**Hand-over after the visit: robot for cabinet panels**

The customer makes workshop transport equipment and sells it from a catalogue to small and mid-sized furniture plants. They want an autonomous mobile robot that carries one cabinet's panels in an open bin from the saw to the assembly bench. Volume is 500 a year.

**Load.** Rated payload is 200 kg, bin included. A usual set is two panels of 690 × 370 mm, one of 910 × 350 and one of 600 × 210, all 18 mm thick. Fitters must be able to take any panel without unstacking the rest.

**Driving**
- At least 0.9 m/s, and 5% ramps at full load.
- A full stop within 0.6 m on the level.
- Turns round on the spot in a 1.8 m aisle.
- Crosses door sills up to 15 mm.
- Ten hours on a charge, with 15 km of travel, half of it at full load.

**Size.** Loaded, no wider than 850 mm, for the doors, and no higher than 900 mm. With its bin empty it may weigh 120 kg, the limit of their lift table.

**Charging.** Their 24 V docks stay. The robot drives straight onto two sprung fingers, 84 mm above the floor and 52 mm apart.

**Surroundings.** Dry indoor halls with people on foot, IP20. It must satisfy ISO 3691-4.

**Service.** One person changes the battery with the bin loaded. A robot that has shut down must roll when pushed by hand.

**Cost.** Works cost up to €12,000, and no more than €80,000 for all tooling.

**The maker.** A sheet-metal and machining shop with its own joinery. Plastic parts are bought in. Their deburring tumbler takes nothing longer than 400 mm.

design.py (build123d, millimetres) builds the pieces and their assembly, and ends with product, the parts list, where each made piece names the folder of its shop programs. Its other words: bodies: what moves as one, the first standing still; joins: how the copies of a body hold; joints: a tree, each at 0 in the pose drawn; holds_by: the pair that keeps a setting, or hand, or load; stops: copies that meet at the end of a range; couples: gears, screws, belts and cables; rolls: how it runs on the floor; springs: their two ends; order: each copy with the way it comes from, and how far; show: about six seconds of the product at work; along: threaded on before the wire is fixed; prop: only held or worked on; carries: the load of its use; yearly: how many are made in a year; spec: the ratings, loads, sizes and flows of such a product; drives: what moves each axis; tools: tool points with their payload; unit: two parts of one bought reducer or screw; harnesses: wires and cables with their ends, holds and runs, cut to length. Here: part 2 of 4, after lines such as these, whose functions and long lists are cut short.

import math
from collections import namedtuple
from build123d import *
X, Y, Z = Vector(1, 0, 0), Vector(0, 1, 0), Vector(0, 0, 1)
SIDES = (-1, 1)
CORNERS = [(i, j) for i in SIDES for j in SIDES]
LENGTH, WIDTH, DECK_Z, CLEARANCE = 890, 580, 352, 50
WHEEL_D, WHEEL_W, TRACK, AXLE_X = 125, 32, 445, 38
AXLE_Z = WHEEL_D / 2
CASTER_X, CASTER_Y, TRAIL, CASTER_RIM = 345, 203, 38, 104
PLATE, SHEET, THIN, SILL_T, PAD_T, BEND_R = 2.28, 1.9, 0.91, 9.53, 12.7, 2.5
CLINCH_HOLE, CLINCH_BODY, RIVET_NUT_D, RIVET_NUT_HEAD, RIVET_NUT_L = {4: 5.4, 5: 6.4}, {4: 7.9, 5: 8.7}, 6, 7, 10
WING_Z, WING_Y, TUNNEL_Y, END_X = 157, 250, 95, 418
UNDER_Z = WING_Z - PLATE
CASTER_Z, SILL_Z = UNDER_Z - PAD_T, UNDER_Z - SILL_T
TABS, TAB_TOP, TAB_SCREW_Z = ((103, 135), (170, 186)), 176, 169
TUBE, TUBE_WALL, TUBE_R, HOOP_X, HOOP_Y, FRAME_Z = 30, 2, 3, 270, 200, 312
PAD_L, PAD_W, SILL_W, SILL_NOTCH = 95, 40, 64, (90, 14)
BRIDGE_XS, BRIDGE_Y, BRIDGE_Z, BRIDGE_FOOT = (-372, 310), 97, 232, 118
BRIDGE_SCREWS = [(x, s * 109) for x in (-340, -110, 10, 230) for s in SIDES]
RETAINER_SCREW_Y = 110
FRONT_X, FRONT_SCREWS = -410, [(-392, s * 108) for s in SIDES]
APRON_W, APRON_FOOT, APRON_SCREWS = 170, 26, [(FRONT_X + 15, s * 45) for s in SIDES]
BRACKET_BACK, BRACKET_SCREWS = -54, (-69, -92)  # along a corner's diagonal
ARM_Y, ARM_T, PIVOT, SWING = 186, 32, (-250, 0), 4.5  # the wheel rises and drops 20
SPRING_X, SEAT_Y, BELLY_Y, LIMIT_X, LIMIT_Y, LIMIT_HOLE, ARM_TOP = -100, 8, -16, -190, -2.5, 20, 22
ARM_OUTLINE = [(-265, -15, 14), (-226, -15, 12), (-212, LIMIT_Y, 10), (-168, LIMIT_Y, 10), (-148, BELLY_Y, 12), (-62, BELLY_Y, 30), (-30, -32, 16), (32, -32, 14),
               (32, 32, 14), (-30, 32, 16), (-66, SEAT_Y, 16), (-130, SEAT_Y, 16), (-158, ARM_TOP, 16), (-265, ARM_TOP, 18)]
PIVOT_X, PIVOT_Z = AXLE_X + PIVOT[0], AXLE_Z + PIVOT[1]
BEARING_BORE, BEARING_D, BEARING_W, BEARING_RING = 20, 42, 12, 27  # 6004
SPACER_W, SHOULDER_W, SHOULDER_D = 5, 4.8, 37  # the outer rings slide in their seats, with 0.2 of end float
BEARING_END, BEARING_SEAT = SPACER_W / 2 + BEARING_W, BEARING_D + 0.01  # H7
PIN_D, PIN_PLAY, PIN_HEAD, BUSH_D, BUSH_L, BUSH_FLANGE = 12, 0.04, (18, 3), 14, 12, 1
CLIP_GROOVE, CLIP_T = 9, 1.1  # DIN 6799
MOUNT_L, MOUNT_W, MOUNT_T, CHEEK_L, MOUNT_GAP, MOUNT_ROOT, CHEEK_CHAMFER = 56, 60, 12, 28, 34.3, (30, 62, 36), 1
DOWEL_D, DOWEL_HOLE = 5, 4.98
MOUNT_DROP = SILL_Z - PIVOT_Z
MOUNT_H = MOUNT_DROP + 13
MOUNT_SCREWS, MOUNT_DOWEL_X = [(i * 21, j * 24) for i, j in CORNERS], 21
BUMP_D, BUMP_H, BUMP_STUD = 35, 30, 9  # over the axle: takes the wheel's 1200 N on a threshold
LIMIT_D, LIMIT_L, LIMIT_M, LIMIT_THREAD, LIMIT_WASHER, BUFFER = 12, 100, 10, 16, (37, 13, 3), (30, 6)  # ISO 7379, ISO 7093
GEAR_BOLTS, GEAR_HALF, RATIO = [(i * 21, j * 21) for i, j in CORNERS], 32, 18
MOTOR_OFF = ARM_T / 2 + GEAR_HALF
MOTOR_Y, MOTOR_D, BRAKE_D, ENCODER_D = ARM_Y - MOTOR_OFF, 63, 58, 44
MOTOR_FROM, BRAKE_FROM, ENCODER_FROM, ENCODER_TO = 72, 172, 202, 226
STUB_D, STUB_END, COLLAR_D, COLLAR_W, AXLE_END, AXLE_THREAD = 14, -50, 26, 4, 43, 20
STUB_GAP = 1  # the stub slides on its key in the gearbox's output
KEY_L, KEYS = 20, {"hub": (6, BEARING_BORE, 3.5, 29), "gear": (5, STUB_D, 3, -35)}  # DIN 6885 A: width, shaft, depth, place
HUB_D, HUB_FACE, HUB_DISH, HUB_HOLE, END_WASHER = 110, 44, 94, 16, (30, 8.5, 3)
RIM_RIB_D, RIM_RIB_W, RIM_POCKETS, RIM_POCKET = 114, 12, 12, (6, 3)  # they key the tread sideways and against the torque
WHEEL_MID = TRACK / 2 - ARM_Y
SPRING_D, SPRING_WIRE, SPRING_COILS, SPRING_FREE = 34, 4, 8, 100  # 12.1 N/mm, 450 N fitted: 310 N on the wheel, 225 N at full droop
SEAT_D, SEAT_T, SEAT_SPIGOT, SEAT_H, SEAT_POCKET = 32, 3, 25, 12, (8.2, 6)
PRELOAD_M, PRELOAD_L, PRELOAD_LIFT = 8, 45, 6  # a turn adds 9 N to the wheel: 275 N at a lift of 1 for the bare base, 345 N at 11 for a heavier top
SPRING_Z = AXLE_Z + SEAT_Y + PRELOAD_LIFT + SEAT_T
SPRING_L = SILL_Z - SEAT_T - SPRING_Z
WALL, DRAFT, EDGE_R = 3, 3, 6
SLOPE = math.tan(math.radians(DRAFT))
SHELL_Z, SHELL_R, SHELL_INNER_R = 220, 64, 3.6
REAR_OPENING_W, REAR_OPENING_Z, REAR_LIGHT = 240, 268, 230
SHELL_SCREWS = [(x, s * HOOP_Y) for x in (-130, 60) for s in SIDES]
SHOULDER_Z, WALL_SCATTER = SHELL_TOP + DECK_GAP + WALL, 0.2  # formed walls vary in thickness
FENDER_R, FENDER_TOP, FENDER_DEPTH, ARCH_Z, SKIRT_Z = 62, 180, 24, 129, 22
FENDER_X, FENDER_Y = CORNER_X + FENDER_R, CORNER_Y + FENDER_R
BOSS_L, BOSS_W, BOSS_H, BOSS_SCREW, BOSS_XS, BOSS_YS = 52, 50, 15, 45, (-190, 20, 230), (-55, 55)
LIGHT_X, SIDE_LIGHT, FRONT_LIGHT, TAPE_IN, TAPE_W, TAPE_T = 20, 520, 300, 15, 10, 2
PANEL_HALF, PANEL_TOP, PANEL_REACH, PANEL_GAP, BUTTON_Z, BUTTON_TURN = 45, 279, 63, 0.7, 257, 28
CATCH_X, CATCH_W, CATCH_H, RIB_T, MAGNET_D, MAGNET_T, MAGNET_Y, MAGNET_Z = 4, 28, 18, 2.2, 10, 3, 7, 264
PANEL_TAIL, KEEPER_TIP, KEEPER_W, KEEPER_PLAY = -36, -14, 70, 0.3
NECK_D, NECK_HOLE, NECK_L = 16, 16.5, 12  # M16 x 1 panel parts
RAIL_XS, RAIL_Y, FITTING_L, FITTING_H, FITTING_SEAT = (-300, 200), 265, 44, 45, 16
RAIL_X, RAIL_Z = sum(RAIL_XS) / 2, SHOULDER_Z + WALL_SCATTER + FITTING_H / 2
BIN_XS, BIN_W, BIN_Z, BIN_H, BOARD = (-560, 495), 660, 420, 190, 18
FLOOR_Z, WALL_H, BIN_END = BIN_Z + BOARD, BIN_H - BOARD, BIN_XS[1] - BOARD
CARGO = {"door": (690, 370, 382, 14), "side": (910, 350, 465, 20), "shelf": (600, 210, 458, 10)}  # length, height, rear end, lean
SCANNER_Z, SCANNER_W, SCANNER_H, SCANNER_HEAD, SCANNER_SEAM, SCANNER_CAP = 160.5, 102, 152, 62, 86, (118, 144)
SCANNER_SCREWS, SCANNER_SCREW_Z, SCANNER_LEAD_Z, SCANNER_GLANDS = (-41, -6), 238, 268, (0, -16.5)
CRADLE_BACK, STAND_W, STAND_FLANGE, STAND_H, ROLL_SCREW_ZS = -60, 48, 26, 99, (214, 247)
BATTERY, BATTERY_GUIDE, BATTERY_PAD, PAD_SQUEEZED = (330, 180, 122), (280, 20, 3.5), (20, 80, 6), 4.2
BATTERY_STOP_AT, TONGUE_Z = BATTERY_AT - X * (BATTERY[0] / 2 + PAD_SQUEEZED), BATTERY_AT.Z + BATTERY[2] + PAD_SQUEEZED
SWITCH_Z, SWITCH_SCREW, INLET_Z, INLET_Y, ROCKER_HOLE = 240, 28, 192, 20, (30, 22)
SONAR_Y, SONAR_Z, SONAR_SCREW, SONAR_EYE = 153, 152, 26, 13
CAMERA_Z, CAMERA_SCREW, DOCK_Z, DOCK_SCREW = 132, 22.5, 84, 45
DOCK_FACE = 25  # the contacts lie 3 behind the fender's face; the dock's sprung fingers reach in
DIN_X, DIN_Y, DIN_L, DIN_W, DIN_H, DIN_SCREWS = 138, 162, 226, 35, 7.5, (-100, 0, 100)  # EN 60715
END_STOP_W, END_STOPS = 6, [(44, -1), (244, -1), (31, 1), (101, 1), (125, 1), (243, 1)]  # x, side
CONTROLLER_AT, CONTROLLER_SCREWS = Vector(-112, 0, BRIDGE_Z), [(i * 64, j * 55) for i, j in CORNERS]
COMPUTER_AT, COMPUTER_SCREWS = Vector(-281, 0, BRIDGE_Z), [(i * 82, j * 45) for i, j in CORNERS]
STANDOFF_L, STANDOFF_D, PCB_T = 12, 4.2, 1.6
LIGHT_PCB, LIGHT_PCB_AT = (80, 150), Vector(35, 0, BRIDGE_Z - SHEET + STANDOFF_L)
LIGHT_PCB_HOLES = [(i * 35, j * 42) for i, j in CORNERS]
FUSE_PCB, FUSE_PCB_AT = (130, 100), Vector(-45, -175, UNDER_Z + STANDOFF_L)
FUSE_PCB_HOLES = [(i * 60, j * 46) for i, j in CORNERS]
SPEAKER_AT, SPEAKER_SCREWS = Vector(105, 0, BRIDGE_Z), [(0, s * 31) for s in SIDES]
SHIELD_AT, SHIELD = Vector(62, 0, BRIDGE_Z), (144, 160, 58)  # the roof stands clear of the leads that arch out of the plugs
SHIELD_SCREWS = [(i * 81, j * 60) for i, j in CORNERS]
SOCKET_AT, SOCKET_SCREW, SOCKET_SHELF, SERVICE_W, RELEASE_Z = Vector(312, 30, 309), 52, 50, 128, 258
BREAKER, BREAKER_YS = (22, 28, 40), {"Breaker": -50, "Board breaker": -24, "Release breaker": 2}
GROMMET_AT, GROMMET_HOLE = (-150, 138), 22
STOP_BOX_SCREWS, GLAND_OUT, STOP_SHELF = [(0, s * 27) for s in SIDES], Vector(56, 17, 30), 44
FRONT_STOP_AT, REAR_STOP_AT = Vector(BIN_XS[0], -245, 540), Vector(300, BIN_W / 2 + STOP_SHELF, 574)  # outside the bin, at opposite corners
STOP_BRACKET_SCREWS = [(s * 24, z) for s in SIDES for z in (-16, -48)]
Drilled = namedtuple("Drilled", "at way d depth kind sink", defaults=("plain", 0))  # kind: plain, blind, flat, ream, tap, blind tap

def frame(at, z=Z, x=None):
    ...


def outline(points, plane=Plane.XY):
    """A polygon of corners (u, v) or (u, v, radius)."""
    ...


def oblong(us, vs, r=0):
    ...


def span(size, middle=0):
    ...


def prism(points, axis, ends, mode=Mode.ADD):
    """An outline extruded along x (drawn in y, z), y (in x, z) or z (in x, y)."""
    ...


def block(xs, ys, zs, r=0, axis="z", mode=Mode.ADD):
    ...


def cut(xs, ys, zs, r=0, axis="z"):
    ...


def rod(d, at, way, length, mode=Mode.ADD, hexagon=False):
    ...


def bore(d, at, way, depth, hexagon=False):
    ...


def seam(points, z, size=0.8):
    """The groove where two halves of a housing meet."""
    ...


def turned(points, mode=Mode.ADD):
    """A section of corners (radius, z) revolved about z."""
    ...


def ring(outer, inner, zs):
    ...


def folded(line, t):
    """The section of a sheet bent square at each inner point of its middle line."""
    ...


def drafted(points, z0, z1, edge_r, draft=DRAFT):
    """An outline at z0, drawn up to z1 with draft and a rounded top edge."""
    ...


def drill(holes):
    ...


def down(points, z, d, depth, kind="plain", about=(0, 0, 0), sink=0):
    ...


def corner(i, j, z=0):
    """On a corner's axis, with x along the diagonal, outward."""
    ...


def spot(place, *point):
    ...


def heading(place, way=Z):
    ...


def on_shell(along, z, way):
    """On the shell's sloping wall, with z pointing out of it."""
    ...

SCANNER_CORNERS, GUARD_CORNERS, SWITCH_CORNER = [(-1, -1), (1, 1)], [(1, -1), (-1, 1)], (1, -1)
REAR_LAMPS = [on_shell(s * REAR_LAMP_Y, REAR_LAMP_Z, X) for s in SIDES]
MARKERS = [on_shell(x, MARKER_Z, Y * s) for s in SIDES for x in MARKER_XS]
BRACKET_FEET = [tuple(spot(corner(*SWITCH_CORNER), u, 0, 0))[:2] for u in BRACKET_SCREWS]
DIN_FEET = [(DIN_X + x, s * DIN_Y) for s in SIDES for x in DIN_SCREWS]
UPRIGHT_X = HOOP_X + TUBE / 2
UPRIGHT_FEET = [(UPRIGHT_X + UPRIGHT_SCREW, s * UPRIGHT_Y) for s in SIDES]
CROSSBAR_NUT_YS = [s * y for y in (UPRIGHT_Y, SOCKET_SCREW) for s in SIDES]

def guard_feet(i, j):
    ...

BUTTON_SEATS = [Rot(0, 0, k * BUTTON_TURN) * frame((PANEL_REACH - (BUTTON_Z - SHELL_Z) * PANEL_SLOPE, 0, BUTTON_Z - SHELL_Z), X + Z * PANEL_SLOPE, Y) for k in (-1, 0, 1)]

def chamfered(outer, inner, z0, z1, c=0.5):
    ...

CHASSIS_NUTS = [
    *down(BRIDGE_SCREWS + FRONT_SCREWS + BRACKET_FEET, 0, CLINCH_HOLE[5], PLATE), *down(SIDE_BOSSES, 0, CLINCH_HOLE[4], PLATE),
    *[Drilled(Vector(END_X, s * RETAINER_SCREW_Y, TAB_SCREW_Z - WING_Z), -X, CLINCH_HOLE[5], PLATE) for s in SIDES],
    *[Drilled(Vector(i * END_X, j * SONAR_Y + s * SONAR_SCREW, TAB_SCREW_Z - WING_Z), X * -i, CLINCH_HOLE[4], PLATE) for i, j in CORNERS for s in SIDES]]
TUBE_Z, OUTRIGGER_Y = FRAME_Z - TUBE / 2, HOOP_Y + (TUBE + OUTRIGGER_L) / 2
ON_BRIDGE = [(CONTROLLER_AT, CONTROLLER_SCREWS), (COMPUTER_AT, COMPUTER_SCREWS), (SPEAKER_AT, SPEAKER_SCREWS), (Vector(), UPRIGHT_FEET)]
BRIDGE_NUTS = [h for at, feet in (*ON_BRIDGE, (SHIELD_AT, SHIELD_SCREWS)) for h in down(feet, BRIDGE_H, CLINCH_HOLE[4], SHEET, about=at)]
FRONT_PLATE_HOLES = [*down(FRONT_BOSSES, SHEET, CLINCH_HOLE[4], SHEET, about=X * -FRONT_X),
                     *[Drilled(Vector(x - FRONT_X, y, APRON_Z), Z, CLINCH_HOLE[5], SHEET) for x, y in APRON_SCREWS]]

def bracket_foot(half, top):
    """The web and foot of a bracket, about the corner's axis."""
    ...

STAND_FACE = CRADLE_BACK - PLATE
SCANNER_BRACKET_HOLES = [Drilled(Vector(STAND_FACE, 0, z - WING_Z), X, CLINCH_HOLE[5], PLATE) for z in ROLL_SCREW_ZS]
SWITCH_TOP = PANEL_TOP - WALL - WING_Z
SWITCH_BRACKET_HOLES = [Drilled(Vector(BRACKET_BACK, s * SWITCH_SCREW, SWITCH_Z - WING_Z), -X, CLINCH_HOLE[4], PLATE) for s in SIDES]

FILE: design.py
def make_switch_bracket():
    """The button panel's roof slides in between its top flange and the keeper, and magnets hold it to the lip: it pulls off to bare the main switch."""
    web, top, lip = BRACKET_BACK - PLATE / 2, SWITCH_TOP - PLATE / 2, CATCH_X - PLATE / 2
    with BuildPart() as p:
        bracket_foot(38, 30)
        prism(folded([(web, 20), (web, top), (lip - PLATE / 2 - BEND_R, top)], PLATE), "y", span(76))
        prism(folded([(lip - 10, top), (lip, top), (lip, SWITCH_TOP - CATCH_H)], PLATE), "y", span(CATCH_W))
        bore(40, (BRACKET_BACK, 0, SWITCH_Z - WING_Z), -X, PLATE)
        bore(NECK_HOLE, (BRACKET_BACK, INLET_Y, INLET_Z - WING_Z), -X, PLATE)
        cut(span(10, web), span(ROCKER_HOLE[1], -INLET_Y), span(ROCKER_HOLE[0], INLET_Z - WING_Z))
        drill(SWITCH_BRACKET_HOLES)
    return p.part


def make_panel_keeper():
    back, top = BRACKET_BACK - 1.5 * PLATE, PANEL_TOP + KEEPER_PLAY + PLATE / 2 - WING_Z
    with BuildPart() as p:
        prism(folded([(back, SWITCH_Z + 10 - WING_Z), (back, top), (KEEPER_TIP, top)], PLATE), "y", span(KEEPER_W))
        fillet(p.edges().filter_by(Axis.Z).group_by(Axis.X)[-1], 5)
        bore(42, (BRACKET_BACK, 0, SWITCH_Z - WING_Z), -X, 2 * PLATE)
    return p.part


SOCKET_WEB = UPRIGHT_X - SOCKET_AT.X


def make_socket_bracket():
    """On the rear crossbar, about the stop socket. Below it the breakers and the brake release face the shell's rear opening, and are worked without a tool."""
    middle, screws, release = -SOCKET_AT.Y, TUBE_Z - SOCKET_AT.Z, RELEASE_Z - SOCKET_AT.Z
    with BuildPart() as p:
        prism(folded([(SOCKET_WEB + SHEET / 2, release), (SOCKET_WEB + SHEET / 2, -SHEET / 2), (16, -SHEET / 2)], SHEET), "y", span(SOCKET_SHELF))
        block((SOCKET_WEB, SOCKET_WEB + SHEET), span(SERVICE_W, middle), (release - BREAKER[1] / 2, -SHEET - BEND_R), 5, "x")
        bore(NECK_HOLE, (0, 0, 0), -Z, SHEET)
        for y in (SOCKET_AT.Y, *BREAKER_YS.values()):
            bore(NECK_HOLE, (SOCKET_WEB, middle + y, release), X, SHEET)
        for s in SIDES:
            bore(4.5, (SOCKET_WEB, middle + s * SOCKET_SCREW, screws), X, SHEET)
    return p.part


STOP_BRACKET_HOLES = down(STOP_BOX_SCREWS, 0, CLINCH_HOLE[4], PLATE)


def make_stop_bracket():
    """A shelf on the bin's right wall, which holds the rear stop button above the rim."""
    web = PLATE / 2 - STOP_SHELF
    with BuildPart() as p:
        prism(folded([(web, -58), (web, -PLATE / 2), (37, -PLATE / 2)], PLATE), "x", span(76))
        fillet(p.edges().filter_by(Axis.Z).group_by(Axis.Y)[-1] + p.edges().filter_by(Axis.Y).group_by(Axis.Z)[0], 8)
        for x, z in STOP_BRACKET_SCREWS:
            bore(4, (x, -STOP_SHELF, z), Y, PLATE)
        drill(STOP_BRACKET_HOLES)
    return p.part


def make_shield():
    length, width, height = SHIELD
    half = [((length - THIN) / 2, height - THIN / 2), ((length - THIN) / 2, THIN / 2), (length / 2 + 16, THIN / 2)]
    with BuildPart() as p:
        prism(folded([(-x, z) for x, z in half[::-1]] + half, THIN), "y", span(width))
        with BuildSketch(Plane.XY.offset(height)):
            with GridLocations(14, 14, 9, 10):
                Circle(3.5)
        extrude(amount=-THIN, mode=Mode.SUBTRACT)
        drill(down(SHIELD_SCREWS, THIN, 5, THIN))
    return p.part


# Drive unit. Round pieces lie along z, outward from the arm's middle plane.

MOUNT_HOLES = [Drilled(Vector(0, -MOUNT_W / 2, MOUNT_DROP), Y, PIN_D, MOUNT_W, "ream", PIN_D + 2)]
DOWELS = [(s * MOUNT_DOWEL_X, 0) for s in SIDES]


def make_drive_mount():
    """A clevis, drawn with its datum face on z = 0 and its cheeks up."""
    length, width, root = MOUNT_ROOT
    cheek = [(MOUNT_GAP / 2, root), (MOUNT_W / 2, root), (MOUNT_W / 2, MOUNT_H), (MOUNT_GAP / 2 + CHEEK_CHAMFER, MOUNT_H), (MOUNT_GAP / 2, MOUNT_H - CHEEK_CHAMFER)]
    with BuildPart() as p:
        block(span(MOUNT_L), span(SILL_W), (0, MOUNT_T))
        block(span(length), span(width), (MOUNT_T, root))
        prism(cheek, "x", span(CHEEK_L))
        mirror(about=Plane.XZ)
        drill(down(MOUNT_SCREWS, MOUNT_T, 6.6, MOUNT_T) + down(DOWELS, MOUNT_T, DOWEL_HOLE, MOUNT_T, "ream") + MOUNT_HOLES)
    return p.part


ARM_HOLES = [Drilled(Vector(SPRING_X, SEAT_Y, 0), -Y, PRELOAD_M, SEAT_Y - BELLY_Y, "tap"), Drilled(Vector(LIMIT_X, ARM_TOP, 0), -Y, LIMIT_HOLE, ARM_TOP - LIMIT_Y)]


def make_swing_arm():
    with BuildPart() as p:
        prism(ARM_OUTLINE, "z", span(ARM_T))
        bore(SHOULDER_D, Z * ARM_T / 2, -Z, ARM_T)
        for s in SIDES:
            drill([Drilled(Z * (s * ARM_T / 2), Z * -s, BEARING_SEAT, (ARM_T - SHOULDER_W) / 2, sink=BEARING_D + 0.8),
                   Drilled(Vector(*PIVOT, s * ARM_T / 2), Z * -s, BUSH_D, ARM_T / 2, sink=BUSH_D + 0.8)])
        drill(down(GEAR_BOLTS, ARM_T / 2, 5.5, ARM_T) + ARM_HOLES)
    return p.part


PIN_R, CLIP_Z = (PIN_D - PIN_PLAY) / 2, MOUNT_W + 0.3
PIN_END = CLIP_Z + 4.7
PIN = [(0, -PIN_HEAD[1]), (PIN_HEAD[0] / 2, -PIN_HEAD[1]), (PIN_HEAD[0] / 2, 0), (PIN_R, 0), (PIN_R, PIN_END - 1), (PIN_R - 1, PIN_END), (0, PIN_END)]


def make_pivot_pin():
    with BuildPart() as p:
        turned(PIN)
        turned(oblong((CLIP_GROOVE / 2, PIN_D), (CLIP_Z, CLIP_Z + CLIP_T + 0.05)), Mode.SUBTRACT)
    return p.part


SEAT_R, HUB_R, STUB_R = (BEARING_BORE + 0.006) / 2, (BEARING_BORE - 0.03) / 2, (STUB_D - 0.03) / 2  # k5 under the bearings, slip fits beyond
AXLE = [(0, STUB_END), (STUB_R - 1, STUB_END), (STUB_R, STUB_END + 1), (STUB_R, -BEARING_END - COLLAR_W), (COLLAR_D / 2, -BEARING_END - COLLAR_W),
        (COLLAR_D / 2, -BEARING_END), (SEAT_R, -BEARING_END), (SEAT_R, BEARING_END - 1), (HUB_R, BEARING_END), (HUB_R, AXLE_END - 1),
        (HUB_R - 1, AXLE_END), (0, AXLE_END)]


def key_shape(name, mode=Mode.ADD):
    width, shaft, depth, z = KEYS[name]
    with BuildSketch(Plane.YZ.offset(shaft / 2 - depth)) as s:
        with Locations((0, z)):
            SlotOverall(KEY_L, width, rotation=90)
    extrude(s.sketch, width, mode=mode)


def keyway_top(name):
    width, shaft, depth, _ = KEYS[name]
    return shaft / 2 - depth + width + 0.3


def make_axle():
    with BuildPart() as p:
        turned(AXLE)
        drill(down([(0, 0)], AXLE_END, 8, AXLE_THREAD, "blind tap"))
        for name in KEYS:
            key_shape(name, Mode.SUBTRACT)
    return p.part


def make_key(name):
    with BuildPart() as p:
        key_shape(name)
    return p.part


SPACER = chamfered(COLLAR_D, BEARING_BORE + 0.5, *span(SPACER_W), 0.3)
WASHER = chamfered(*END_WASHER[:2], 0, END_WASHER[2], 0.3)
SEAT = [(2.75, 0), (SEAT_D / 2, 0), (SEAT_D / 2, SEAT_T), (SEAT_SPIGOT / 2, SEAT_T), (SEAT_SPIGOT / 2, SEAT_H - 2), (SEAT_SPIGOT / 2 - 2, SEAT_H), (2.75, SEAT_H)]
PRELOAD_SEAT = [(0, 0), *SEAT[1:-1], (0, SEAT_H)]
HUB_ZS, RIB_ZS = span(WHEEL_W, WHEEL_MID), span(RIM_RIB_W, WHEEL_MID)
HUB = [(BEARING_BORE / 2, BEARING_END + 0.5), (BEARING_BORE / 2 + 0.5, BEARING_END), (BEARING_RING / 2, BEARING_END), (BEARING_RING / 2 + 6, HUB_ZS[0]),
       (HUB_D / 2, HUB_ZS[0]), (HUB_D / 2, RIB_ZS[0]), (RIM_RIB_D / 2, RIB_ZS[0]), (RIM_RIB_D / 2, RIB_ZS[1]), (HUB_D / 2, RIB_ZS[1]),
       (HUB_D / 2, HUB_ZS[1]), (HUB_DISH / 2, HUB_ZS[1]), (HUB_DISH / 2 - 5, HUB_FACE), (BEARING_BORE / 2, HUB_FACE)]
HUB_HOLES = down(GEAR_BOLTS, HUB_FACE, HUB_HOLE, HUB_FACE - HUB_ZS[0])  # ways for the key to the gearbox screws
RIM_HOLES = [Drilled(spot(p, 0, 0, WHEEL_MID), -heading(p, X), *RIM_POCKET, "flat") for p in PolarLocations(RIM_RIB_D / 2, RIM_POCKETS)]


def make_bearing_spacer():
    with BuildPart() as p:
        turned(SPACER)
    return p.part


def make_end_washer():
    with BuildPart() as p:
        turned(WASHER)
    return p.part


def make_spring_seat():
    with BuildPart() as p:
        turned(SEAT)
    return p.part


def make_preload_seat():
    """Carries the spring on the tip of the preload screw."""
    with BuildPart() as p:
        turned(PRELOAD_SEAT)
        bore(SEAT_POCKET[0], (0, 0, 0), Z, SEAT_POCKET[1])
    return p.part


def make_wheel_hub():
    with BuildPart() as p:
        turned(HUB)
        cut((0, keyway_top("hub")), span(KEYS["hub"][0]), (BEARING_END, HUB_FACE))
        drill(HUB_HOLES + RIM_HOLES)
    return p.part


def tyre(rim, middle, crown, edge):
    low, high = span(WHEEL_W, middle)
    with BuildPart() as p:
        with BuildSketch(Plane.XZ) as s:
            with BuildLine():
                Polyline((AXLE_Z - crown, high), (rim / 2, high), (rim / 2, low), (AXLE_Z - crown, low))
                ThreePointArc((AXLE_Z - crown, low), (AXLE_Z, middle), (AXLE_Z - crown, high))
            make_face()
            fillet(s.vertices().group_by(Axis.X)[-1], edge)
        revolve(axis=Axis.Z)
    return p.part


def make_tread():
    band = tyre(HUB_D, WHEEL_MID, 1.5, 2)
    with BuildPart() as p:
        add(band)
        bore(RIM_RIB_D, Z * RIB_ZS[0], Z, RIM_RIB_W)
        for h in RIM_HOLES:
            rod(h.d, h.at, h.way, h.depth)
    return p.part


def make_spring():
    with BuildPart() as p:
        ring(SPRING_D, SPRING_D - 2 * SPRING_WIRE, (0, SPRING_L))  # the coils' envelope between their ground ends
    return p.part


# Circuit boards

def pcb(size, holes):
    with BuildPart() as p:
        block(span(size[0]), span(size[1]), (0, PCB_T))
        drill(down(holes, PCB_T, 3.2, PCB_T))
    return p.part


def make_light_board():
    return pcb(LIGHT_PCB, LIGHT_PCB_HOLES)


def make_fuse_board():
    return pcb(FUSE_PCB, FUSE_PCB_HOLES)


# Standard parts

HEADS = {"ISO7380": {3: (5.7, 1.65, 2), 4: (7.6, 2.2, 2.5), 5: (9.5, 2.75, 3), 6: (10.5, 3.3, 4), 8: (14, 4.4, 5)},
         "ISO4762": {6: (10, 6, 5), 8: (13, 8, 6)}, "ISO10642": {8: (17.9, 4.96, 5)}, "WOOD": {4: (8, 2, 2.5)}, "TAPPING": {3.5: (6.6, 2.9, 2.5)}}


def make_screw(name):
    kind, size = name.split()
    d, length = (float(v) for v in size.lstrip("M").split("x"))
    head, high, key = HEADS[kind][d]
    tip = [(0, -length), (0.3, -length), (d / 2, d - length)] if kind in ("WOOD", "TAPPING") else [(0, -length), (0.4 * d, -length), (d / 2, 0.1 * d - length)]
    top = 0 if kind in ("WOOD", "ISO10642") else high
    crown = [(head / 2, high - 0.5), (head / 2 - 0.5, high)] if kind == "ISO4762" else [(head / 2, 0.15 * high), (0.42 * head, 0.6 * high, high), (0.27 * head, high)]
    with BuildPart() as p:
        turned(tip + ([(d / 2, 0), (head / 2, 0), *crown] if top else [(d / 2, -high), (head / 2, 0)]) + [(0, top)])
        bore(key, (0, 0, top), -Z, 0.6 * high, hexagon=True)
    return p.part


def make_sleeve(outer, inner, zs):
    with BuildPart() as p:
        ring(outer, inner, zs)
    return p.part


def make_bush():
    with BuildPart() as p:
        ring(BUSH_D + 0.04, PIN_D + 0.02, (BUSH_FLANGE - BUSH_L, 0))  # s7
        ring(20, PIN_D + 0.02, (0, BUSH_FLANGE))
    return p.part


def make_clip():
    with BuildPart() as p:
        ring(18.5, CLIP_GROOVE, (0, CLIP_T))
        cut((0, 10), span(7.6), (0, CLIP_T))
    return p.part


def make_limit_screw():
    """A shoulder screw; its shoulder bears on z = 0."""
    with BuildPart() as p:
        turned([(0, -LIMIT_THREAD), (LIMIT_M / 2 - 1, -LIMIT_THREAD), (LIMIT_M / 2, 1 - LIMIT_THREAD), (LIMIT_M / 2, 0), (LIMIT_D / 2, 0),
                (LIMIT_D / 2, LIMIT_L), (9, LIMIT_L), (9, LIMIT_L + 9, 1), (0, LIMIT_L + 9)])
        bore(6, (0, 0, LIMIT_L + 9), -Z, 5, hexagon=True)
    return p.part


def make_preload_screw():
    r = PRELOAD_M / 2
    with BuildPart() as p:
        turned([(0, -PRELOAD_L), (r - 1, -PRELOAD_L), (r, 1 - PRELOAD_L), (r, 0), (0, 0)])
        bore(4, (0, 0, 0), -Z, 5, hexagon=True)
    return p.part


def make_lock_nut():
    with BuildPart() as p:
        rod(13, (0, 0, 0), Z, 4, hexagon=True)
        bore(PRELOAD_M, (0, 0, 0), Z, 4)
    return p.part


def make_pad(size):
    with BuildPart() as p:
        block(span(size[0]), span(size[1]), (0, size[2]))
    return p.part


def make_bump_stop():
    with BuildPart() as p:
        turned([(0, -BUMP_STUD), (4, -BUMP_STUD), (4, 0), (BUMP_D / 2, 0), (BUMP_D / 2, BUMP_H, 4), (0, BUMP_H)])
    return p.part


def make_clinch_nut(d):
    with BuildPart() as p:
        ring(CLINCH_BODY[d], d, (0, 2))
        ring(CLINCH_HOLE[d], d, (-0.9, 0))
    return p.part


def make_rivet_nut():
    with BuildPart() as p:  # without the bulb that forms behind the wall
        turned([(2.2, 0), (RIVET_NUT_HEAD / 2, 0), (RIVET_NUT_D / 2, -0.5), (RIVET_NUT_D / 2, -RIVET_NUT_L), (2, -RIVET_NUT_L), (2, -4), (2.2, -4)])
    return p.part


def make_guard_stud():
    with BuildPart() as p:
        turned([(0, 0), (2, 0), (2, 11.5), (1.55, 12), (0, 12)])
    return p.part


def make_guard_nut():
    with BuildPart() as p:
        rod(7, (0, 0, 0), Z, 3.2, hexagon=True)
        turned([(0, 3.2), (3.3, 3.2), (2.8, 5), (0, 5)])
        bore(4, (0, 0, 0), Z, 5)
    return p.part


def make_magnet():
    with BuildPart() as p:
        rod(MAGNET_D, (0, 0, 0), Z, MAGNET_T)
    return p.part


def make_grommet():
    r = GROMMET_HOLE / 2
    with BuildPart() as p:
        turned([(8.5, -PLATE - 3, 1.5), (r, -PLATE - 3), (r + 1.2, -PLATE), (r, -PLATE), (r, 0), (14, 0), (14, 2, 1), (8.5, 2, 1.5)])
    return p.part


def make_panel_nut():
    with BuildPart() as p:
        rod(19, (0, 0, 0), -Z, 3, hexagon=True)
        bore(NECK_D, (0, 0, 0), -Z, 3)
    return p.part


def make_slot_nut():
    with BuildPart() as p:
        prism([(-4.2, -6.5), (4.2, -6.5), (8, -2.5), (8, 0), (3.9, 0), (3.9, 2), (-3.9, 2), (-3.9, 0), (-8, 0), (-8, -2.5)], "x", span(22))
        bore(8, (0, 0, 2), -Z, 8.5)
    return p.part


def make_din_rail():
    half = [(13.5, 0), (13.5, DIN_H - 1), (DIN_W / 2, DIN_H - 1), (DIN_W / 2, DIN_H), (12.5, DIN_H), (12.5, 1)]
    with BuildPart() as p:
        prism(half + [(-y, z) for y, z in half[::-1]], "x", span(DIN_L))
        drill(down([(x, 0) for x in DIN_SCREWS], 1, 5.5, 1))
    return p.part


# Gearmotor: the gearbox lies along the axle, the motor's parts along their own axis from the axle forward

def make_gearbox():
    face, back = -ARM_T / 2, -MOTOR_OFF - GEAR_HALF
    with BuildPart() as p:
        block(span(2 * GEAR_HALF), span(2 * GEAR_HALF), (back, face), 10)
        chamfer(p.edges().group_by(Axis.Z)[0], 3)
        rod(MOTOR_D - 3, (0, 0, -MOTOR_OFF), -X, MOTOR_FROM)
        rod(BEARING_D - 0.02, (0, 0, face), Z, 1.2)
        bore(37, (0, 0, face + 2), -Z, 6)
        bore(25.1, (0, 0, face), -Z, 60)
        bore(50, (0, 0, face - 14), -Z, 36)
        bore(8.1, (0, 0, -MOTOR_OFF), -X, MOTOR_FROM)
        drill(down(GEAR_BOLTS, face, 5, 12))
    return p.part


def make_gear_output():
    mouth = -BEARING_END - COLLAR_W - 1
    with BuildPart() as p:
        turned([(0, -75.8), (12.5, -75.8), (12.5, -65), (24, -65), (24, -60), (15, -55), (15, -30.1), (12.5, -30.1), (12.5, mouth), (0, mouth)])
        bore(STUB_D, (0, 0, mouth), -Z, mouth - STUB_END + STUB_GAP)
        cut((0, keyway_top("gear")), span(KEYS["gear"][0]), (STUB_END - STUB_GAP, mouth))
    return p.part


def make_motor_rotor():
    with BuildPart() as p:
        turned([(0, 13.5), (5, 13.5), (8, 22), (4, 22), (4, 92), (20, 92, 3), (20, 148, 3), (11, 148), (11, 160), (4, 160), (4, ENCODER_TO - 5), (0, ENCODER_TO - 5)])
    return p.part


def motor_can(d, z0, z1, room, room_zs, lead):
    with BuildPart() as p:
        turned(chamfered(d, 0, z0, z1, 1.5))
        bore(8.1, (0, 0, z0), Z, min(z1, ENCODER_TO - 3) - z0)
        bore(room, (0, 0, room_zs[0]), Z, room_zs[1] - room_zs[0])
        rod(9, (d / 2 - 1, 0, lead), X, 4)
    return p.part


LEADS = {"motor": (MOTOR_D, 163), "brake": (BRAKE_D, 188), "encoder": (ENCODER_D, 210)}


def make_motor_stator():
    return motor_can(MOTOR_D, MOTOR_FROM, BRAKE_FROM, 41.5, (86, 162), LEADS["motor"][1])


def make_brake():
    return motor_can(BRAKE_D, BRAKE_FROM, ENCODER_FROM, 48, (176, 180.6), LEADS["brake"][1])


def make_encoder():
    return motor_can(ENCODER_D, ENCODER_FROM, ENCODER_TO, 34, (208, 220), LEADS["encoder"][1])


# Caster: stem and fork stand on the swivel axis, z from the floor

HEAD_D, HEAD_TOP, FORK_W, KING_PIN = 44, CASTER_Z - 4.2, 48, 20


def make_caster_stem():
    with BuildPart() as p:
        rod(36, (0, 0, CASTER_Z), -Z, 4)
        rod(12, (0, 0, CASTER_Z), Z, PAD_T - 0.5)
        bore(6, (0, 0, UNDER_Z), -Z, 7, hexagon=True)  # tightened from above, through the wing
        rod(KING_PIN, (0, 0, CASTER_Z), -Z, 10)
        rod(32, (0, 0, CASTER_Z - 7), -Z, 6)
    return p.part


def make_caster_fork():
    with BuildPart() as p:
        prism([(-20, 134, 3), (-22, 92, 40), (24, 34, 24), (66, 42, 20), (60, 92, 40), (24, 134, 12)], "y", span(FORK_W))
        fillet(p.edges().group_by(Axis.Y)[0] + p.edges().group_by(Axis.Y)[-1], 2.5)
        prism([(-24, -FORK_W / 2 - 1, 24), (80, -FORK_W / 2 - 1), (80, FORK_W / 2 + 1), (-24, FORK_W / 2 + 1, 24)], "z", (0, CASTER_Z), Mode.INTERSECT)
        turned([(0, 118), (HEAD_D / 2, 118), (HEAD_D / 2, HEAD_TOP, 3), (0, HEAD_TOP)])
        bore(WHEEL_D + 6, (TRAIL, -WHEEL_W / 2 - 1, AXLE_Z), Y, WHEEL_W + 2)
        rod(10, (TRAIL, -FORK_W / 2, AXLE_Z), Y, FORK_W)
        for s in SIDES:
            rod(18, (TRAIL, s * FORK_W / 2, AXLE_Z), Y * s, 1)
        bore(KING_PIN + 0.1, (0, 0, HEAD_TOP), -Z, 5)
        bore(32.1, (0, 0, CASTER_Z - 6.95), -Z, 6.05)
    return p.part


def make_caster_wheel():
    half = [(5.05, WHEEL_W / 2 + 0.9), (12, WHEEL_W / 2 + 0.9), (13, WHEEL_W / 2), (44, WHEEL_W / 2 - 1), (45, WHEEL_W / 2 - 3), (48, WHEEL_W / 2 - 3),
            (49, WHEEL_W / 2), (CASTER_RIM / 2, WHEEL_W / 2)]
    with BuildPart() as p:
        turned([(r, -z) for r, z in half] + half[::-1])
    return p.part


# Electric units, each with its sockets: plug, middle of the mouth, way out, row of pins

PLUG_ROOM = {"SB50": (36, 16.5, 15), "RJ45": (14, 13.5, 13), "USB-A": (16.5, 8.5, 12), "USB-B": (12.5, 11.5, 9), "USB-C": (12.5, 7, 6.5),
             "D-sub 9": (31.5, 15.5, 6), "pluggable 5.08 2": (11, 15.5, 8), "pluggable 3.81 2": (9, 11.5, 6),
             "pluggable 3.81 4": (16.5, 11.5, 6), "pluggable 3.81 6": (24.5, 11.5, 6), "pluggable 3.81 10": (39.7, 11.5, 6),
             "Micro-Fit 2x1": (7.5, 7.5, 6), "Micro-Fit 2x2": (7.5, 7.5, 6), "JST PH 4": (10.5, 5, 4),
             "JST PH 2": (6.5, 5, 4), "XT60": (16, 8.7, 8), "ferrule": (5, 5, 8)}
TONGUED = ("SB50", "XT60", "RJ45", "USB-A", "USB-B", "D-sub 9")
SOCKETS = {
    "Battery socket": {"power": ("SB50", (97, -24, 132), -Y, X)},

    "Battery": {"data": ("D-sub 9", (97, 52, 122), Z, Y)},
    **{name: {clamp: ("ferrule", (0, y, -BREAKER[2]), -Z, X) for clamp, y in (("in", 9), ("in 2", 0), ("out", -9))} for name in BREAKER_YS},
    "Precharge resistor": {"in": ("ferrule", (0, -32, 46), Z, X), "out": ("ferrule", (0, 32, 46), Z, X)},
    "Return diode": {clamp: ("ferrule", (0, y, 46), Z, X) for clamp, y in (("cathode", -32), ("anode", 12), ("anode 2", 32))},
    "Contactor": {"in": ("ferrule", (14, -32, 56), Z, X), "in 2": ("ferrule", (-14, -32, 56), Z, X), "out": ("ferrule", (-14, 32, 56), Z, X),
                  "out 2": ("ferrule", (14, 32, 56), Z, X), "coil": ("pluggable 3.81 6", (6, 8, 70), Z, X)},
    "Minus block": {"in": ("ferrule", (0, 0, 45), Z, X), "drive": ("ferrule", (0, 20, 45), Z, X), "board": ("ferrule", (0, -20, 45), Z, X)},
    "Converter": {"in": ("pluggable 5.08 2", (-6, -12, 50), Z, X), "out": ("pluggable 5.08 2", (-12, 16, 50), Z, X),
                  "lights": ("pluggable 3.81 2", (8, 22, 50), Z, X)},
    "Motor controller": {**{f"{name} {side}": (plug, (x, s * 70, 17), Y * s, X) for side, s in (("left", -1), ("right", 1))
                            for name, plug, x in (("motor", "XT60", -14), ("encoder", "Micro-Fit 2x2", -47))},
                         "plus": ("ferrule", (28, -70, 17), -Y, X), "minus": ("ferrule", (44, -70, 17), -Y, X),
                         "logic": ("Micro-Fit 2x1", (10, -70, 17), -Y, X), "safe": ("Micro-Fit 2x2", (14, 70, 17), Y, X),
                         "usb": ("USB-B", (40, 70, 17), Y, X)},
    "Computer": {"power": ("pluggable 5.08 2", (55, -65, 26), -Y, X), "lan": ("RJ45", (10, 65, 16), Y, X), "drive": ("USB-A", (60, 65, 32), Y, X),
                 "lights": ("D-sub 9", (33, 65, 32), Y, X), "camera": ("USB-A", (-56, 65, 14), Y, X),
                 "front scanner": ("D-sub 9", (-16, -65, 30), -Y, X), "rear scanner": ("D-sub 9", (-24, 65, 30), Y, X)},
    "Safety PLC": {"left wheel": ("pluggable 3.81 4", (-45, -32, 72), Z, Y), "right wheel": ("pluggable 3.81 4", (-56, -30, 58), -X, Y),
                   "lan": ("RJ45", (-23, -2, 72), Z, Y), "power": ("pluggable 3.81 4", (-23, -30, 72), Z, Y),
                   "front": ("pluggable 3.81 6", (0, 0, 72), Z, Y), "drive": ("pluggable 3.81 4", (0, -30, 72), Z, Y),
                   "coils": ("pluggable 3.81 6", (22, -28, 72), Z, Y), "stop": ("pluggable 3.81 4", (22, 2, 72), Z, Y),
                   "buttons": ("pluggable 3.81 10", (45, -19, 72), Z, Y), "rear": ("pluggable 3.81 6", (56, -28, 58), X, Y)},
    "Access point": {"computer": ("RJ45", (20, -22, 36), Z, X), "plc": ("RJ45", (0, 4, 36), Z, X), "power": ("pluggable 3.81 2", (-20, 10, 36), Z, X)},
    "Sonar": {"plug": ("JST PH 4", (-7, 0, TAB_SCREW_Z - SONAR_Z), -X, Y)},
    **{f"{name} lamp": {"plug": ("JST PH 2", (0, 0, -NECK_L), -Z, X)} for name in ("Red", "Yellow", "Marker")},
    **{name: {"plug": (f"JST PH {pins}", (0, 0, -NECK_L), -Z, X)} for name, pins in (("Halt button", 2), ("Reset button", 2), ("Power button", 4), ("Brake release", 4))},
    "Camera": {"usb": ("USB-C", (0, 0, 0), -X, Y)},
}


def sockets(unit):
    for plug, at, out, row in SOCKETS.get(unit, {}).values():
        w, h, depth = PLUG_ROOM[plug]
        floor = Plane(origin=at, z_dir=out, x_dir=row).offset(-depth)
        extrude(outline(oblong(span(w), span(h)), floor), depth, dir=out, mode=Mode.SUBTRACT)
        if plug in TONGUED:
            extrude(outline(oblong(span(0.6 * w), span(2)), floor), depth - 1, dir=out)


def make_battery():
    length, width, height = BATTERY
    with BuildPart() as p:
        block(span(length), span(width), (0, height))
        fillet(p.edges(), 4)
        seam(oblong(span(length), span(width), 4), height - 14)
        block((length / 2, length / 2 + 2), span(100), (52, 86), 8, "x")  # the handle's plate, knuckle, bail and grip
        rod(9, (length / 2 + 5, -46, 70), Y, 92)
        for s in SIDES:
            rod(5, (length / 2 + 5, s * 40, 70), -Z, 48)
        rod(6, (length / 2 + 5, -43, 22), Y, 86)
        rod(12, (length / 2 + 6.5, -34, 22), Y, 68)
        for y, z in [(k * pitch, z) for pitch, z in ((39, 81), (28, 58)) for k in (-1, 0, 1)]:
            rod(6, (length / 2 + 2, y, z), X, 1.5)
        sockets("Battery")
    return p.part


def make_battery_socket():
    with BuildPart() as p:
        block(span(41, 97), span(48), (BATTERY[2], BATTERY[2] + 20), 3, "y")
        sockets("Battery socket")
    return p.part


def rail_unit(name, width, depth, height, crown=0):
    """A housing that snaps on the top-hat rail, whose face is z = 0."""
    block(span(width), span(depth), (-4, height), 3, "x")
    if crown:
        block(span(width), span(45), (0, crown), 3, "x")
    cut(span(width), span(DIN_W + 0.1), (-1.05, 0))
    cut(span(width), span(DIN_W - 1.2), (-4, 0))
    sockets(name)


def make_end_stop():
    with BuildPart() as p:
        rail_unit("End stop", END_STOP_W, 50, 28)
    return p.part


def make_breaker():
    """Stands behind its panel, with the neck and the button through it."""
    with BuildPart() as p:
        block(span(BREAKER[0]), span(BREAKER[1]), (-BREAKER[2], 0), 2)
        turned([(0, 0), (NECK_D / 2, 0), (NECK_D / 2, NECK_L), (5, NECK_L), (5, NECK_L + 7, 1), (0, NECK_L + 7)])
        sockets("Breaker")
    return p.part


def make_rail_module(name):
    with BuildPart() as p:
        rail_unit(name, 18, 82, 46)
    return p.part


def make_contactor():
    with BuildPart() as p:
        rail_unit("Contactor", 45, 80, 56, 70)
    return p.part


def make_minus_block():
    with BuildPart() as p:
        rail_unit("Minus block", 16, 62, 45)
    return p.part


def make_converter():
    with BuildPart() as p:
        rail_unit("Converter", 52, 82, 50)
        for x in range(-20, 21, 8):
            cut(span(3, x), (-41, -39), (12, 42))
    return p.part


def make_safety_plc():
    with BuildPart() as p:
        rail_unit("Safety PLC", 112, 86, 72)
        for x in (-34, -11, 11, 34):
            cut(span(0.8, x), span(86), (70, 72))
    return p.part


def make_access_point():
    with BuildPart() as p:
        rail_unit("Access point", 64, 84, 36)
        for s in SIDES:
            rod(8, (s * 24, 34, 36), Z, 70)
    return p.part


def finned_box(name, size, base, feet):
    length, width, height = size
    block(span(base), span(width), (0, 3), 5)
    block(span(length), span(width), (0, height), 3, "y")
    with BuildSketch(Plane.XY.offset(height)) as s:
        with GridLocations(1, 10, 1, int(width / 10) - 2):
            Rectangle(length, 6)
    extrude(s.sketch, 4, dir=-Z, mode=Mode.SUBTRACT)
    drill(down(feet, 3, 4.5, 3))
    sockets(name)


def make_motor_controller():
    with BuildPart() as p:
        finned_box("Motor controller", (112, 140, 30), 140, CONTROLLER_SCREWS)
    return p.part


def make_computer():
    with BuildPart() as p:
        finned_box("Computer", (150, 130, 46), 178, COMPUTER_SCREWS)
    return p.part


def make_speaker():
    with BuildPart() as p:
        block(span(14), span(74), (0, 3), 5)
        turned([(0, 0), (24, 0), (24, 20, 1), (21, 20), (8, 14), (0, 16)])
        drill(down(SPEAKER_SCREWS, 3, 4.5, 3))
    return p.part


SCANNER_PLAN = [(BRACKET_BACK, -SCANNER_W / 2, 4), (SCANNER_W / 2, -SCANNER_W / 2, 50), (SCANNER_W / 2, SCANNER_W / 2, 50), (BRACKET_BACK, SCANNER_W / 2, 4)]
SCANNER_HOLES = [Drilled(Vector(x, s * SCANNER_W / 2, SCANNER_SCREW_Z - SCANNER_Z), Y * -s, 5, 10) for x in SCANNER_SCREWS for s in SIDES]


SCANNER_PARTING = [(BRACKET_BACK, 0), (SCANNER_W / 2, 0), (SCANNER_W / 2, SCANNER_CAP[1]), (BRACKET_BACK, SCANNER_CAP[0])]


def make_scanner():
    with BuildPart() as p:
        prism(SCANNER_PLAN, "z", (SCANNER_HEAD, SCANNER_H))
        prism(SCANNER_PARTING, "y", span(2 * SCANNER_W), Mode.INTERSECT)
        seam(SCANNER_PLAN, SCANNER_SEAM)
        cut((SCANNER_W / 2 - 4, SCANNER_W), span(30), (SCANNER_SEAM + 3, SCANNER_SEAM + 33), 4, "x")
        drill(SCANNER_HOLES)
    return p.part


def make_scanner_head():
    with BuildPart() as p:
        turned([(0, 0), (47, 0, 1), (47, 4), (38, 5), (38, 7), (44, 7, 1), (44, 20, 2), (32, 56), (36, 58), (36, SCANNER_HEAD), (0, SCANNER_HEAD)])
    return p.part


def make_scanner_cap():
    lead = SCANNER_LEAD_Z - SCANNER_Z
    with BuildPart() as p:
        prism(SCANNER_PLAN, "z", (SCANNER_HEAD, SCANNER_H))
        fillet(p.edges().group_by(Axis.Z)[-1], 2)
        prism(SCANNER_PARTING, "y", span(2 * SCANNER_W), Mode.SUBTRACT)
        block((BRACKET_BACK - 5, BRACKET_BACK), span(50), (lead - 8, SCANNER_H - 4), 3, "x")
        for y in SCANNER_GLANDS:
            rod(14, (BRACKET_BACK - 5, y, lead), -X, 10, hexagon=True)
    return p.part


def make_sonar():
    up = TAB_SCREW_Z - SONAR_Z
    with BuildPart() as p:
        block((0, 3), span(66), (-14, up + 6), 5, "x")
        block((0, 8), span(50), span(22), 4, "x")
        block((-7, 0), span(14), span(8, up))
        for s in SIDES:
            bore(4.5, (0, s * SONAR_SCREW, up), X, 3)
        sockets("Sonar")
    return p.part


def make_transducer():
    with BuildPart() as p:
        turned([(0, 0), (8, 0), (8, 9, 0.8), (6.5, 9), (6.5, 7.5), (0, 7.5)])
    return p.part


CAMERA_HOLES = [Drilled(Y * (s * CAMERA_SCREW), X, 3, 6) for s in SIDES]
DOCK_HOLES = [Drilled(Y * (s * DOCK_SCREW), X, 4, 10) for s in SIDES]


def make_camera():
    with BuildPart() as p:
        block((0, 24), span(90), span(25), 11, "x")
        for y, d in ((-32, 9), (-12, 7), (18, 9), (32, 9)):
            bore(d, (24, y, 0), -X, 1)
        drill(CAMERA_HOLES)
        sockets("Camera")
    return p.part


def make_dock_block():
    with BuildPart() as p:
        block((0, DOCK_FACE - 1), span(100), span(24), 5, "x")
        block((-6, 0), span(24), span(12), 3, "x")
        for s in SIDES:
            cut((DOCK_FACE - 4, DOCK_FACE), span(36, s * 26), span(18), 3, "x")
            cut((DOCK_FACE - 6, DOCK_FACE - 4), span(39, s * 26), span(21), 3, "x")
        drill(DOCK_HOLES)
    return p.part


def make_dock_contact():
    with BuildPart() as p:
        block((DOCK_FACE - 4, DOCK_FACE), span(36), span(18), 3, "x")
        block((DOCK_FACE - 6, DOCK_FACE - 4), span(39), span(21), 3, "x")
    return p.part


def make_main_switch():
    with BuildPart() as p:
        block(span(68), span(20), (0, 3), 8)
        turned([(0, -6), (19, -6), (19, 0), (23, 0), (23, 16, 3), (0, 16)])
        bore(12.1, (0, 0, 16), -Z, 10)
        bore(18.1, (0, 0, 6), Z, 3.1)
        for s in SIDES:
            rod(10, (s * 11, 0, -6), -Z, 5, hexagon=True)
            rod(6, (s * 11, 0, -6), -Z, 15)
            bore(4.5, (s * SWITCH_SCREW, 0, 0), Z, 3)
    return p.part


def make_switch_knob():
    with BuildPart() as p:
        turned([(0, 6), (9, 6), (9, 9), (6, 9), (6, 16.5), (21, 16.5), (20, 38, 4), (0, 38)])
        with BuildSketch(Plane.XY.offset(24)):
            with PolarLocations(23, 8):
                Circle(5.5)
        extrude(amount=15, mode=Mode.SUBTRACT)
        bore(28, (0, 0, 38), -Z, 1)
        for s in SIDES:
            rod(5.5, (0, s * 9, 37), Z, 0.8)
            bore(2, (0, s * 9, 38), -Z, 2, hexagon=True)
    return p.part


def make_rocker():
    length, width = ROCKER_HOLE
    with BuildPart() as p:
        block(span(length + 3), span(width + 3), (0, 2))
        block(span(length - 0.2), span(width - 0.3), (-16, 0))
        prism([(-12.5, 2), (12.5, 2), (12.5, 7), (-12.5, 3)], "y", span(18))
        for s in SIDES:
            block(span(0.8, s * 5.5), span(6.3), (-24.1, -16))
    return p.part


def panel_part(head, unit=None):
    """A round part on an M16 x 1 neck; head is its section outside the panel."""
    with BuildPart() as p:
        turned([(0, -NECK_L), (NECK_D / 2, -NECK_L), (NECK_D / 2, 0), *head])
        sockets(unit)
    return p.part


def make_button(name):
    return panel_part([(10.5, 0), (10.5, 2.5, 1), (8, 2.5), (8, 1.8), (7, 1.8), (7, 3.2, 0.8), (0, 3.2)], f"{name} button")


def make_brake_release():
    body = panel_part([(11, 0), (11, 6, 1), (0, 6)], "Brake release")
    with BuildPart() as p:
        add(body)
        block(span(6), span(20), (6, 20), 2)
    return p.part


def make_rear_lamp():
    return panel_part([(22, 0), (22, 3, 1), (14, 6.5, 16), (0, 6.5)], "Red lamp")


def make_charge_socket():
    return panel_part([(12, 0), (12, 5, 1), (7, 5), (7, -4), (0, -4)])


def make_stop_socket():
    return panel_part([(10, 0), (10, 3), (7.5, 3), (7.5, 11), (6, 11), (6, 2), (0, 2)])


def make_marker_lamp():
    with BuildPart() as p:
        add(drafted(oblong(span(46), span(22), 5), 0, 4, 1.5, 10))
        rod(NECK_D, (0, 0, 0), -Z, NECK_L)
        sockets("Marker lamp")
    return p.part


PLUG_OUT = Vector(36, 0, 26)


def make_stop_plug():
    with BuildPart() as p:
        turned([(0, 3), (6, 3), (6, 11), (7.5, 11), (7.5, 33, 4), (0, 33)])
        rod(11, Z * PLUG_OUT.Z, X, PLUG_OUT.X)
    return p.part


def make_stop_box():
    with BuildPart() as p:
        add(drafted(oblong(span(72), span(68), 7), 0, 56, 3, 1))
        for s in SIDES:
            rod(16, (0, s * GLAND_OUT.Y, GLAND_OUT.Z), X, GLAND_OUT.X, hexagon=True)
            bore(9, (0, s * GLAND_OUT.Y, GLAND_OUT.Z), X, GLAND_OUT.X)
        rod(30, (0, 0, 56), Z, 8)
        bore(20.1, (0, 0, 64), -Z, 10)
        bore(25.1, (0, 0, 54), Z, 3.1)
        drill(down(STOP_BOX_SCREWS, 56, 9, 53) + down(STOP_BOX_SCREWS, 3, 4.5, 3))
    return p.part


def make_stop_button():
    with BuildPart() as p:
        turned([(0, 54), (12.5, 54), (12.5, 57), (10, 57), (10, 72), (20, 74), (20, 84, 5), (0, 86)])
    return p.part


def make_led_tape(length):
    with BuildPart() as p:
        block(span(length), span(TAPE_W, TAPE_IN), (0, 0.5))
        with BuildSketch():
            with Locations((0, TAPE_IN)), GridLocations(33, 1, length // 33, 1):
                Rectangle(5, 5)
        extrude(amount=TAPE_T)
    return p.part


def make_rear_light():
    """An LED strip in an opal sleeve, stuck inside the shell, whose edge shows below the top of the rear opening."""
    with BuildPart() as p:
        block(span(REAR_LIGHT), (-4, 10), (-6, 0), 1, "x")
    return p.part


# Places

def upright_at(points, z, about=(0, 0, 0), way=Z):
    return [frame(h.at, way, X) for h in down(points, z, 0, 0, about=about)]


def leaning(name, edge_y, toward, wall=WALL_H):
    """A panel that stands on the bin's floor and leans on the top edge of a wall."""
    _, _, rear, lean = CARGO[name]
    a = math.radians(lean)
    up, inward = Vector(0, toward * math.sin(a), math.cos(a)), Vector(0, -toward * math.cos(a), math.sin(a))
    foot = Vector(rear, edge_y - toward * wall * math.tan(a), FLOOR_Z)
    return frame(foot + inward * BOARD / 2, X.cross(up), X)


def on_fender(at, inward):
    """On a fender's top flange, with y running inward along its draft."""
    return frame(Vector(*at, FENDER_TOP + WALL_SCATTER), Z - inward * SLOPE, inward.cross(Z))


ARMS = [frame((AXLE_X, s * ARM_Y, AXLE_Z), -Y, X) for s in SIDES]
AXLES = [frame((AXLE_X, s * ARM_Y, AXLE_Z), Y * s, X) for s in SIDES]
MOTORS = [frame((AXLE_X, s * MOTOR_Y, AXLE_Z), -X, Z) for s in SIDES]
MOUNTS = [frame((PIVOT_X, s * ARM_Y, SILL_Z), -Z, X * s) for s in SIDES]
LIMITS = [frame((AXLE_X + LIMIT_X, s * ARM_Y, SILL_Z), -Z, X) for s in SIDES]
PINS = [frame((PIVOT_X, s * (ARM_Y + MOUNT_W / 2), PIVOT_Z), Y * -s, -X) for s in SIDES]
BUSHES = [frame((PIVOT_X, s * (ARM_Y + k * ARM_T / 2), PIVOT_Z), Y * (s * k)) for s, k in CORNERS]
BEARINGS = [a * Pos(0, 0, z) for a in AXLES for z in (-BEARING_END, SPACER_W / 2)]
SEATS, PRELOAD_SEATS, LOCK_NUTS = ([frame((AXLE_X + SPRING_X, s * ARM_Y, z), way) for s in SIDES]
                                   for z, way in ((SILL_Z, -Z), (SPRING_Z - SEAT_T, Z), (AXLE_Z + BELLY_Y, -Z)))
SWIVELS = [Pos(i * CASTER_X, j * CASTER_Y, 0) for i, j in CORNERS]
CASTER_AXLES = [p * frame((TRAIL, 0, AXLE_Z), Y, X) for p in SWIVELS]
SCANNERS = [corner(*c, SCANNER_Z) for c in SCANNER_CORNERS]
SONARS = [frame((i * END_X, j * SONAR_Y, SONAR_Z), Z, X * i) for i, j in CORNERS]
SWITCH_AXES = corner(*SWITCH_CORNER)
SWITCH = SWITCH_AXES * frame((BRACKET_BACK, 0, SWITCH_Z), X, Y)
ROCKER = SWITCH_AXES * frame((BRACKET_BACK, -INLET_Y, INLET_Z), X, Z)
INLET = SWITCH_AXES * frame((BRACKET_BACK, INLET_Y, INLET_Z), X, Y)
BUTTONS = [corner(*SWITCH_CORNER, SHELL_Z) * seat for seat in BUTTON_SEATS]
CAMERA, DOCK = (frame((FRONT_X, 0, z), Z, -X) for z in (CAMERA_Z, DOCK_Z))
SIDE_LIGHTS = [on_fender((LIGHT_X, s * FENDER_Y), Y * -s) for s in SIDES]
FRONT_LIGHTS = on_fender((-FENDER_X, 0), X)
FENDER_BLOCKS = [*[frame((x, s * (FENDER_Y - WALL), WING_Z), Z, Y * -s) for s in SIDES for x in BOSS_XS],
                 *[Pos(WALL - FENDER_X, y, WING_Z + SHEET) for y in BOSS_YS]]
REAR_LIGHTS = on_shell(0, REAR_OPENING_Z, X) * Pos(0, 0, -WALL)
RELEASE = frame((UPRIGHT_X + SHEET, SOCKET_AT.Y, RELEASE_Z), X, Y)
BREAKERS = {f"{name}-1": frame((UPRIGHT_X, y, RELEASE_Z), X, Y) for name, y in BREAKER_YS.items()}
STOP_BOXES = [frame(FRONT_STOP_AT, -X, -Z), frame(REAR_STOP_AT, Z, -X)]
BATTERY_PADS = [frame(BATTERY_STOP_AT + Z * 22, X, Z), frame((END_X - 15, 0, TONGUE_Z), -Z, X)]
FITTINGS = [frame((x, s * RAIL_Y, RAIL_Z), Z, X * i) for s in SIDES for x, i in zip(RAIL_XS, SIDES)]
PANEL_NUTS = [*[p * Pos(0, 0, -WALL) for p in BUTTONS + REAR_LAMPS + MARKERS],
              INLET * Pos(0, 0, -PLATE), Pos(SOCKET_AT - Z * SHEET), RELEASE * Pos(0, 0, -SHEET), *[p * frame(Z * SHEET, -Z, Y) for p in BREAKERS.values()]]
STANDOFFS = upright_at(FUSE_PCB_HOLES, UNDER_Z, FUSE_PCB_AT) + upright_at(LIGHT_PCB_HOLES, BRIDGE_Z - SHEET, LIGHT_PCB_AT)
GUARD_STUDS = upright_at(guard_feet(*SCANNER_CORNERS[0]), WING_Z, way=-Z)
RIVET_NUTS = [*[frame((UPRIGHT_X, y, TUBE_Z), X) for y in CROSSBAR_NUT_YS], *upright_at(SHELL_SCREWS, FRAME_Z)]
NUT_SHEETS = {"Chassis-1": (Pos(0, 0, WING_Z), CHASSIS_NUTS), "Bridge-1": (Pos(0, 0, WING_Z), BRIDGE_NUTS),
              "Front plate-1": (Pos(FRONT_X, 0, WING_Z), FRONT_PLATE_HOLES), "Switch bracket-1": (corner(*SWITCH_CORNER, WING_Z), SWITCH_BRACKET_HOLES),
              "Stop bracket-1": (Pos(REAR_STOP_AT), STOP_BRACKET_HOLES),
              **{f"Scanner bracket-{k}": (corner(*c, WING_Z), SCANNER_BRACKET_HOLES) for k, c in enumerate(SCANNER_CORNERS, 1)}}
CLINCH_NUTS = {d: [(sheet, place * frame(h.at + h.way * h.depth, h.way)) for sheet, (place, holes) in NUT_SHEETS.items() for h in holes if h.d == hole]
               for d, hole in CLINCH_HOLE.items()}

# Metal joints take medium threadlocker; none goes near ABS or polycarbonate.
SCREWS = {
    "Mount screw": ("ISO4762 M6x20", [p * Pos(x, y, MOUNT_T) for p in MOUNTS for x, y in MOUNT_SCREWS]),
    "Gearbox screw": ("ISO7380 M5x40", [a * Pos(x, y, ARM_T / 2) for a in AXLES for x, y in GEAR_BOLTS]),
    "Axle screw": ("ISO7380 M8x20", [a * Pos(0, 0, HUB_FACE + END_WASHER[2]) for a in AXLES]),
    "Upper seat screw": ("ISO7380 M5x20", [p * Pos(0, 0, SEAT_H) for p in SEATS]),
    "Bridge screw": ("ISO7380 M5x8", upright_at(BRIDGE_SCREWS, WING_Z + SHEET)),
    "Upright screw": ("ISO7380 M4x8", upright_at(UPRIGHT_FEET, BRIDGE_Z + SHEET)),
    "Crossbar screw": ("ISO7380 M4x12", [p * Pos(0, 0, SHEET) for p in RIVET_NUTS[:2]]),
    "Front plate screw": ("ISO7380 M5x8", upright_at(FRONT_SCREWS, WING_Z + SHEET)),
    "Apron screw": ("ISO7380 M5x8", upright_at(APRON_SCREWS, CLEARANCE, way=-Z)),
    "Retainer screw": ("ISO7380 M5x10", [frame((END_X + SHEET, s * RETAINER_SCREW_Y, TAB_SCREW_Z), X) for s in SIDES]),
    "Bracket screw": ("ISO7380 M5x8", upright_at(BRACKET_FEET, WING_Z + PLATE)),
    "Roll screw": ("ISO7380 M5x8", [corner(*c) * frame((STAND_FACE - PLATE, 0, z), -X) for c in SCANNER_CORNERS for z in ROLL_SCREW_ZS]),
    "Scanner screw": ("ISO7380 M5x10", [p * frame(h.at - h.way * PLATE, -h.way) for p in SCANNERS for h in SCANNER_HOLES]),
    "Rail screw": ("ISO7380 M5x12", upright_at(DIN_FEET, WING_Z + 1)),
    "Unit screw": ("ISO7380 M4x8", [p for at, feet in ON_BRIDGE[:3] for p in upright_at(feet, BRIDGE_Z + 3, at)]),
    "Socket bracket screw": ("ISO7380 M4x12", [p * Pos(0, 0, SHEET) for p in RIVET_NUTS[2:4]]),
    "Shield screw": ("ISO7380 M4x8", upright_at(SHIELD_SCREWS, BRIDGE_Z + THIN, SHIELD_AT)),
    "Board screw": ("ISO7380 M3x6", [p * Pos(0, 0, STANDOFF_L + PCB_T) for p in STANDOFFS]),
    "Sonar screw": ("ISO7380 M4x8", [p * frame((3, s * SONAR_SCREW, TAB_SCREW_Z - SONAR_Z), X) for p in SONARS for s in SIDES]),
    "Camera screw": ("ISO7380 M3x6", [CAMERA * frame(h.at - X * SHEET, -X) for h in CAMERA_HOLES]),
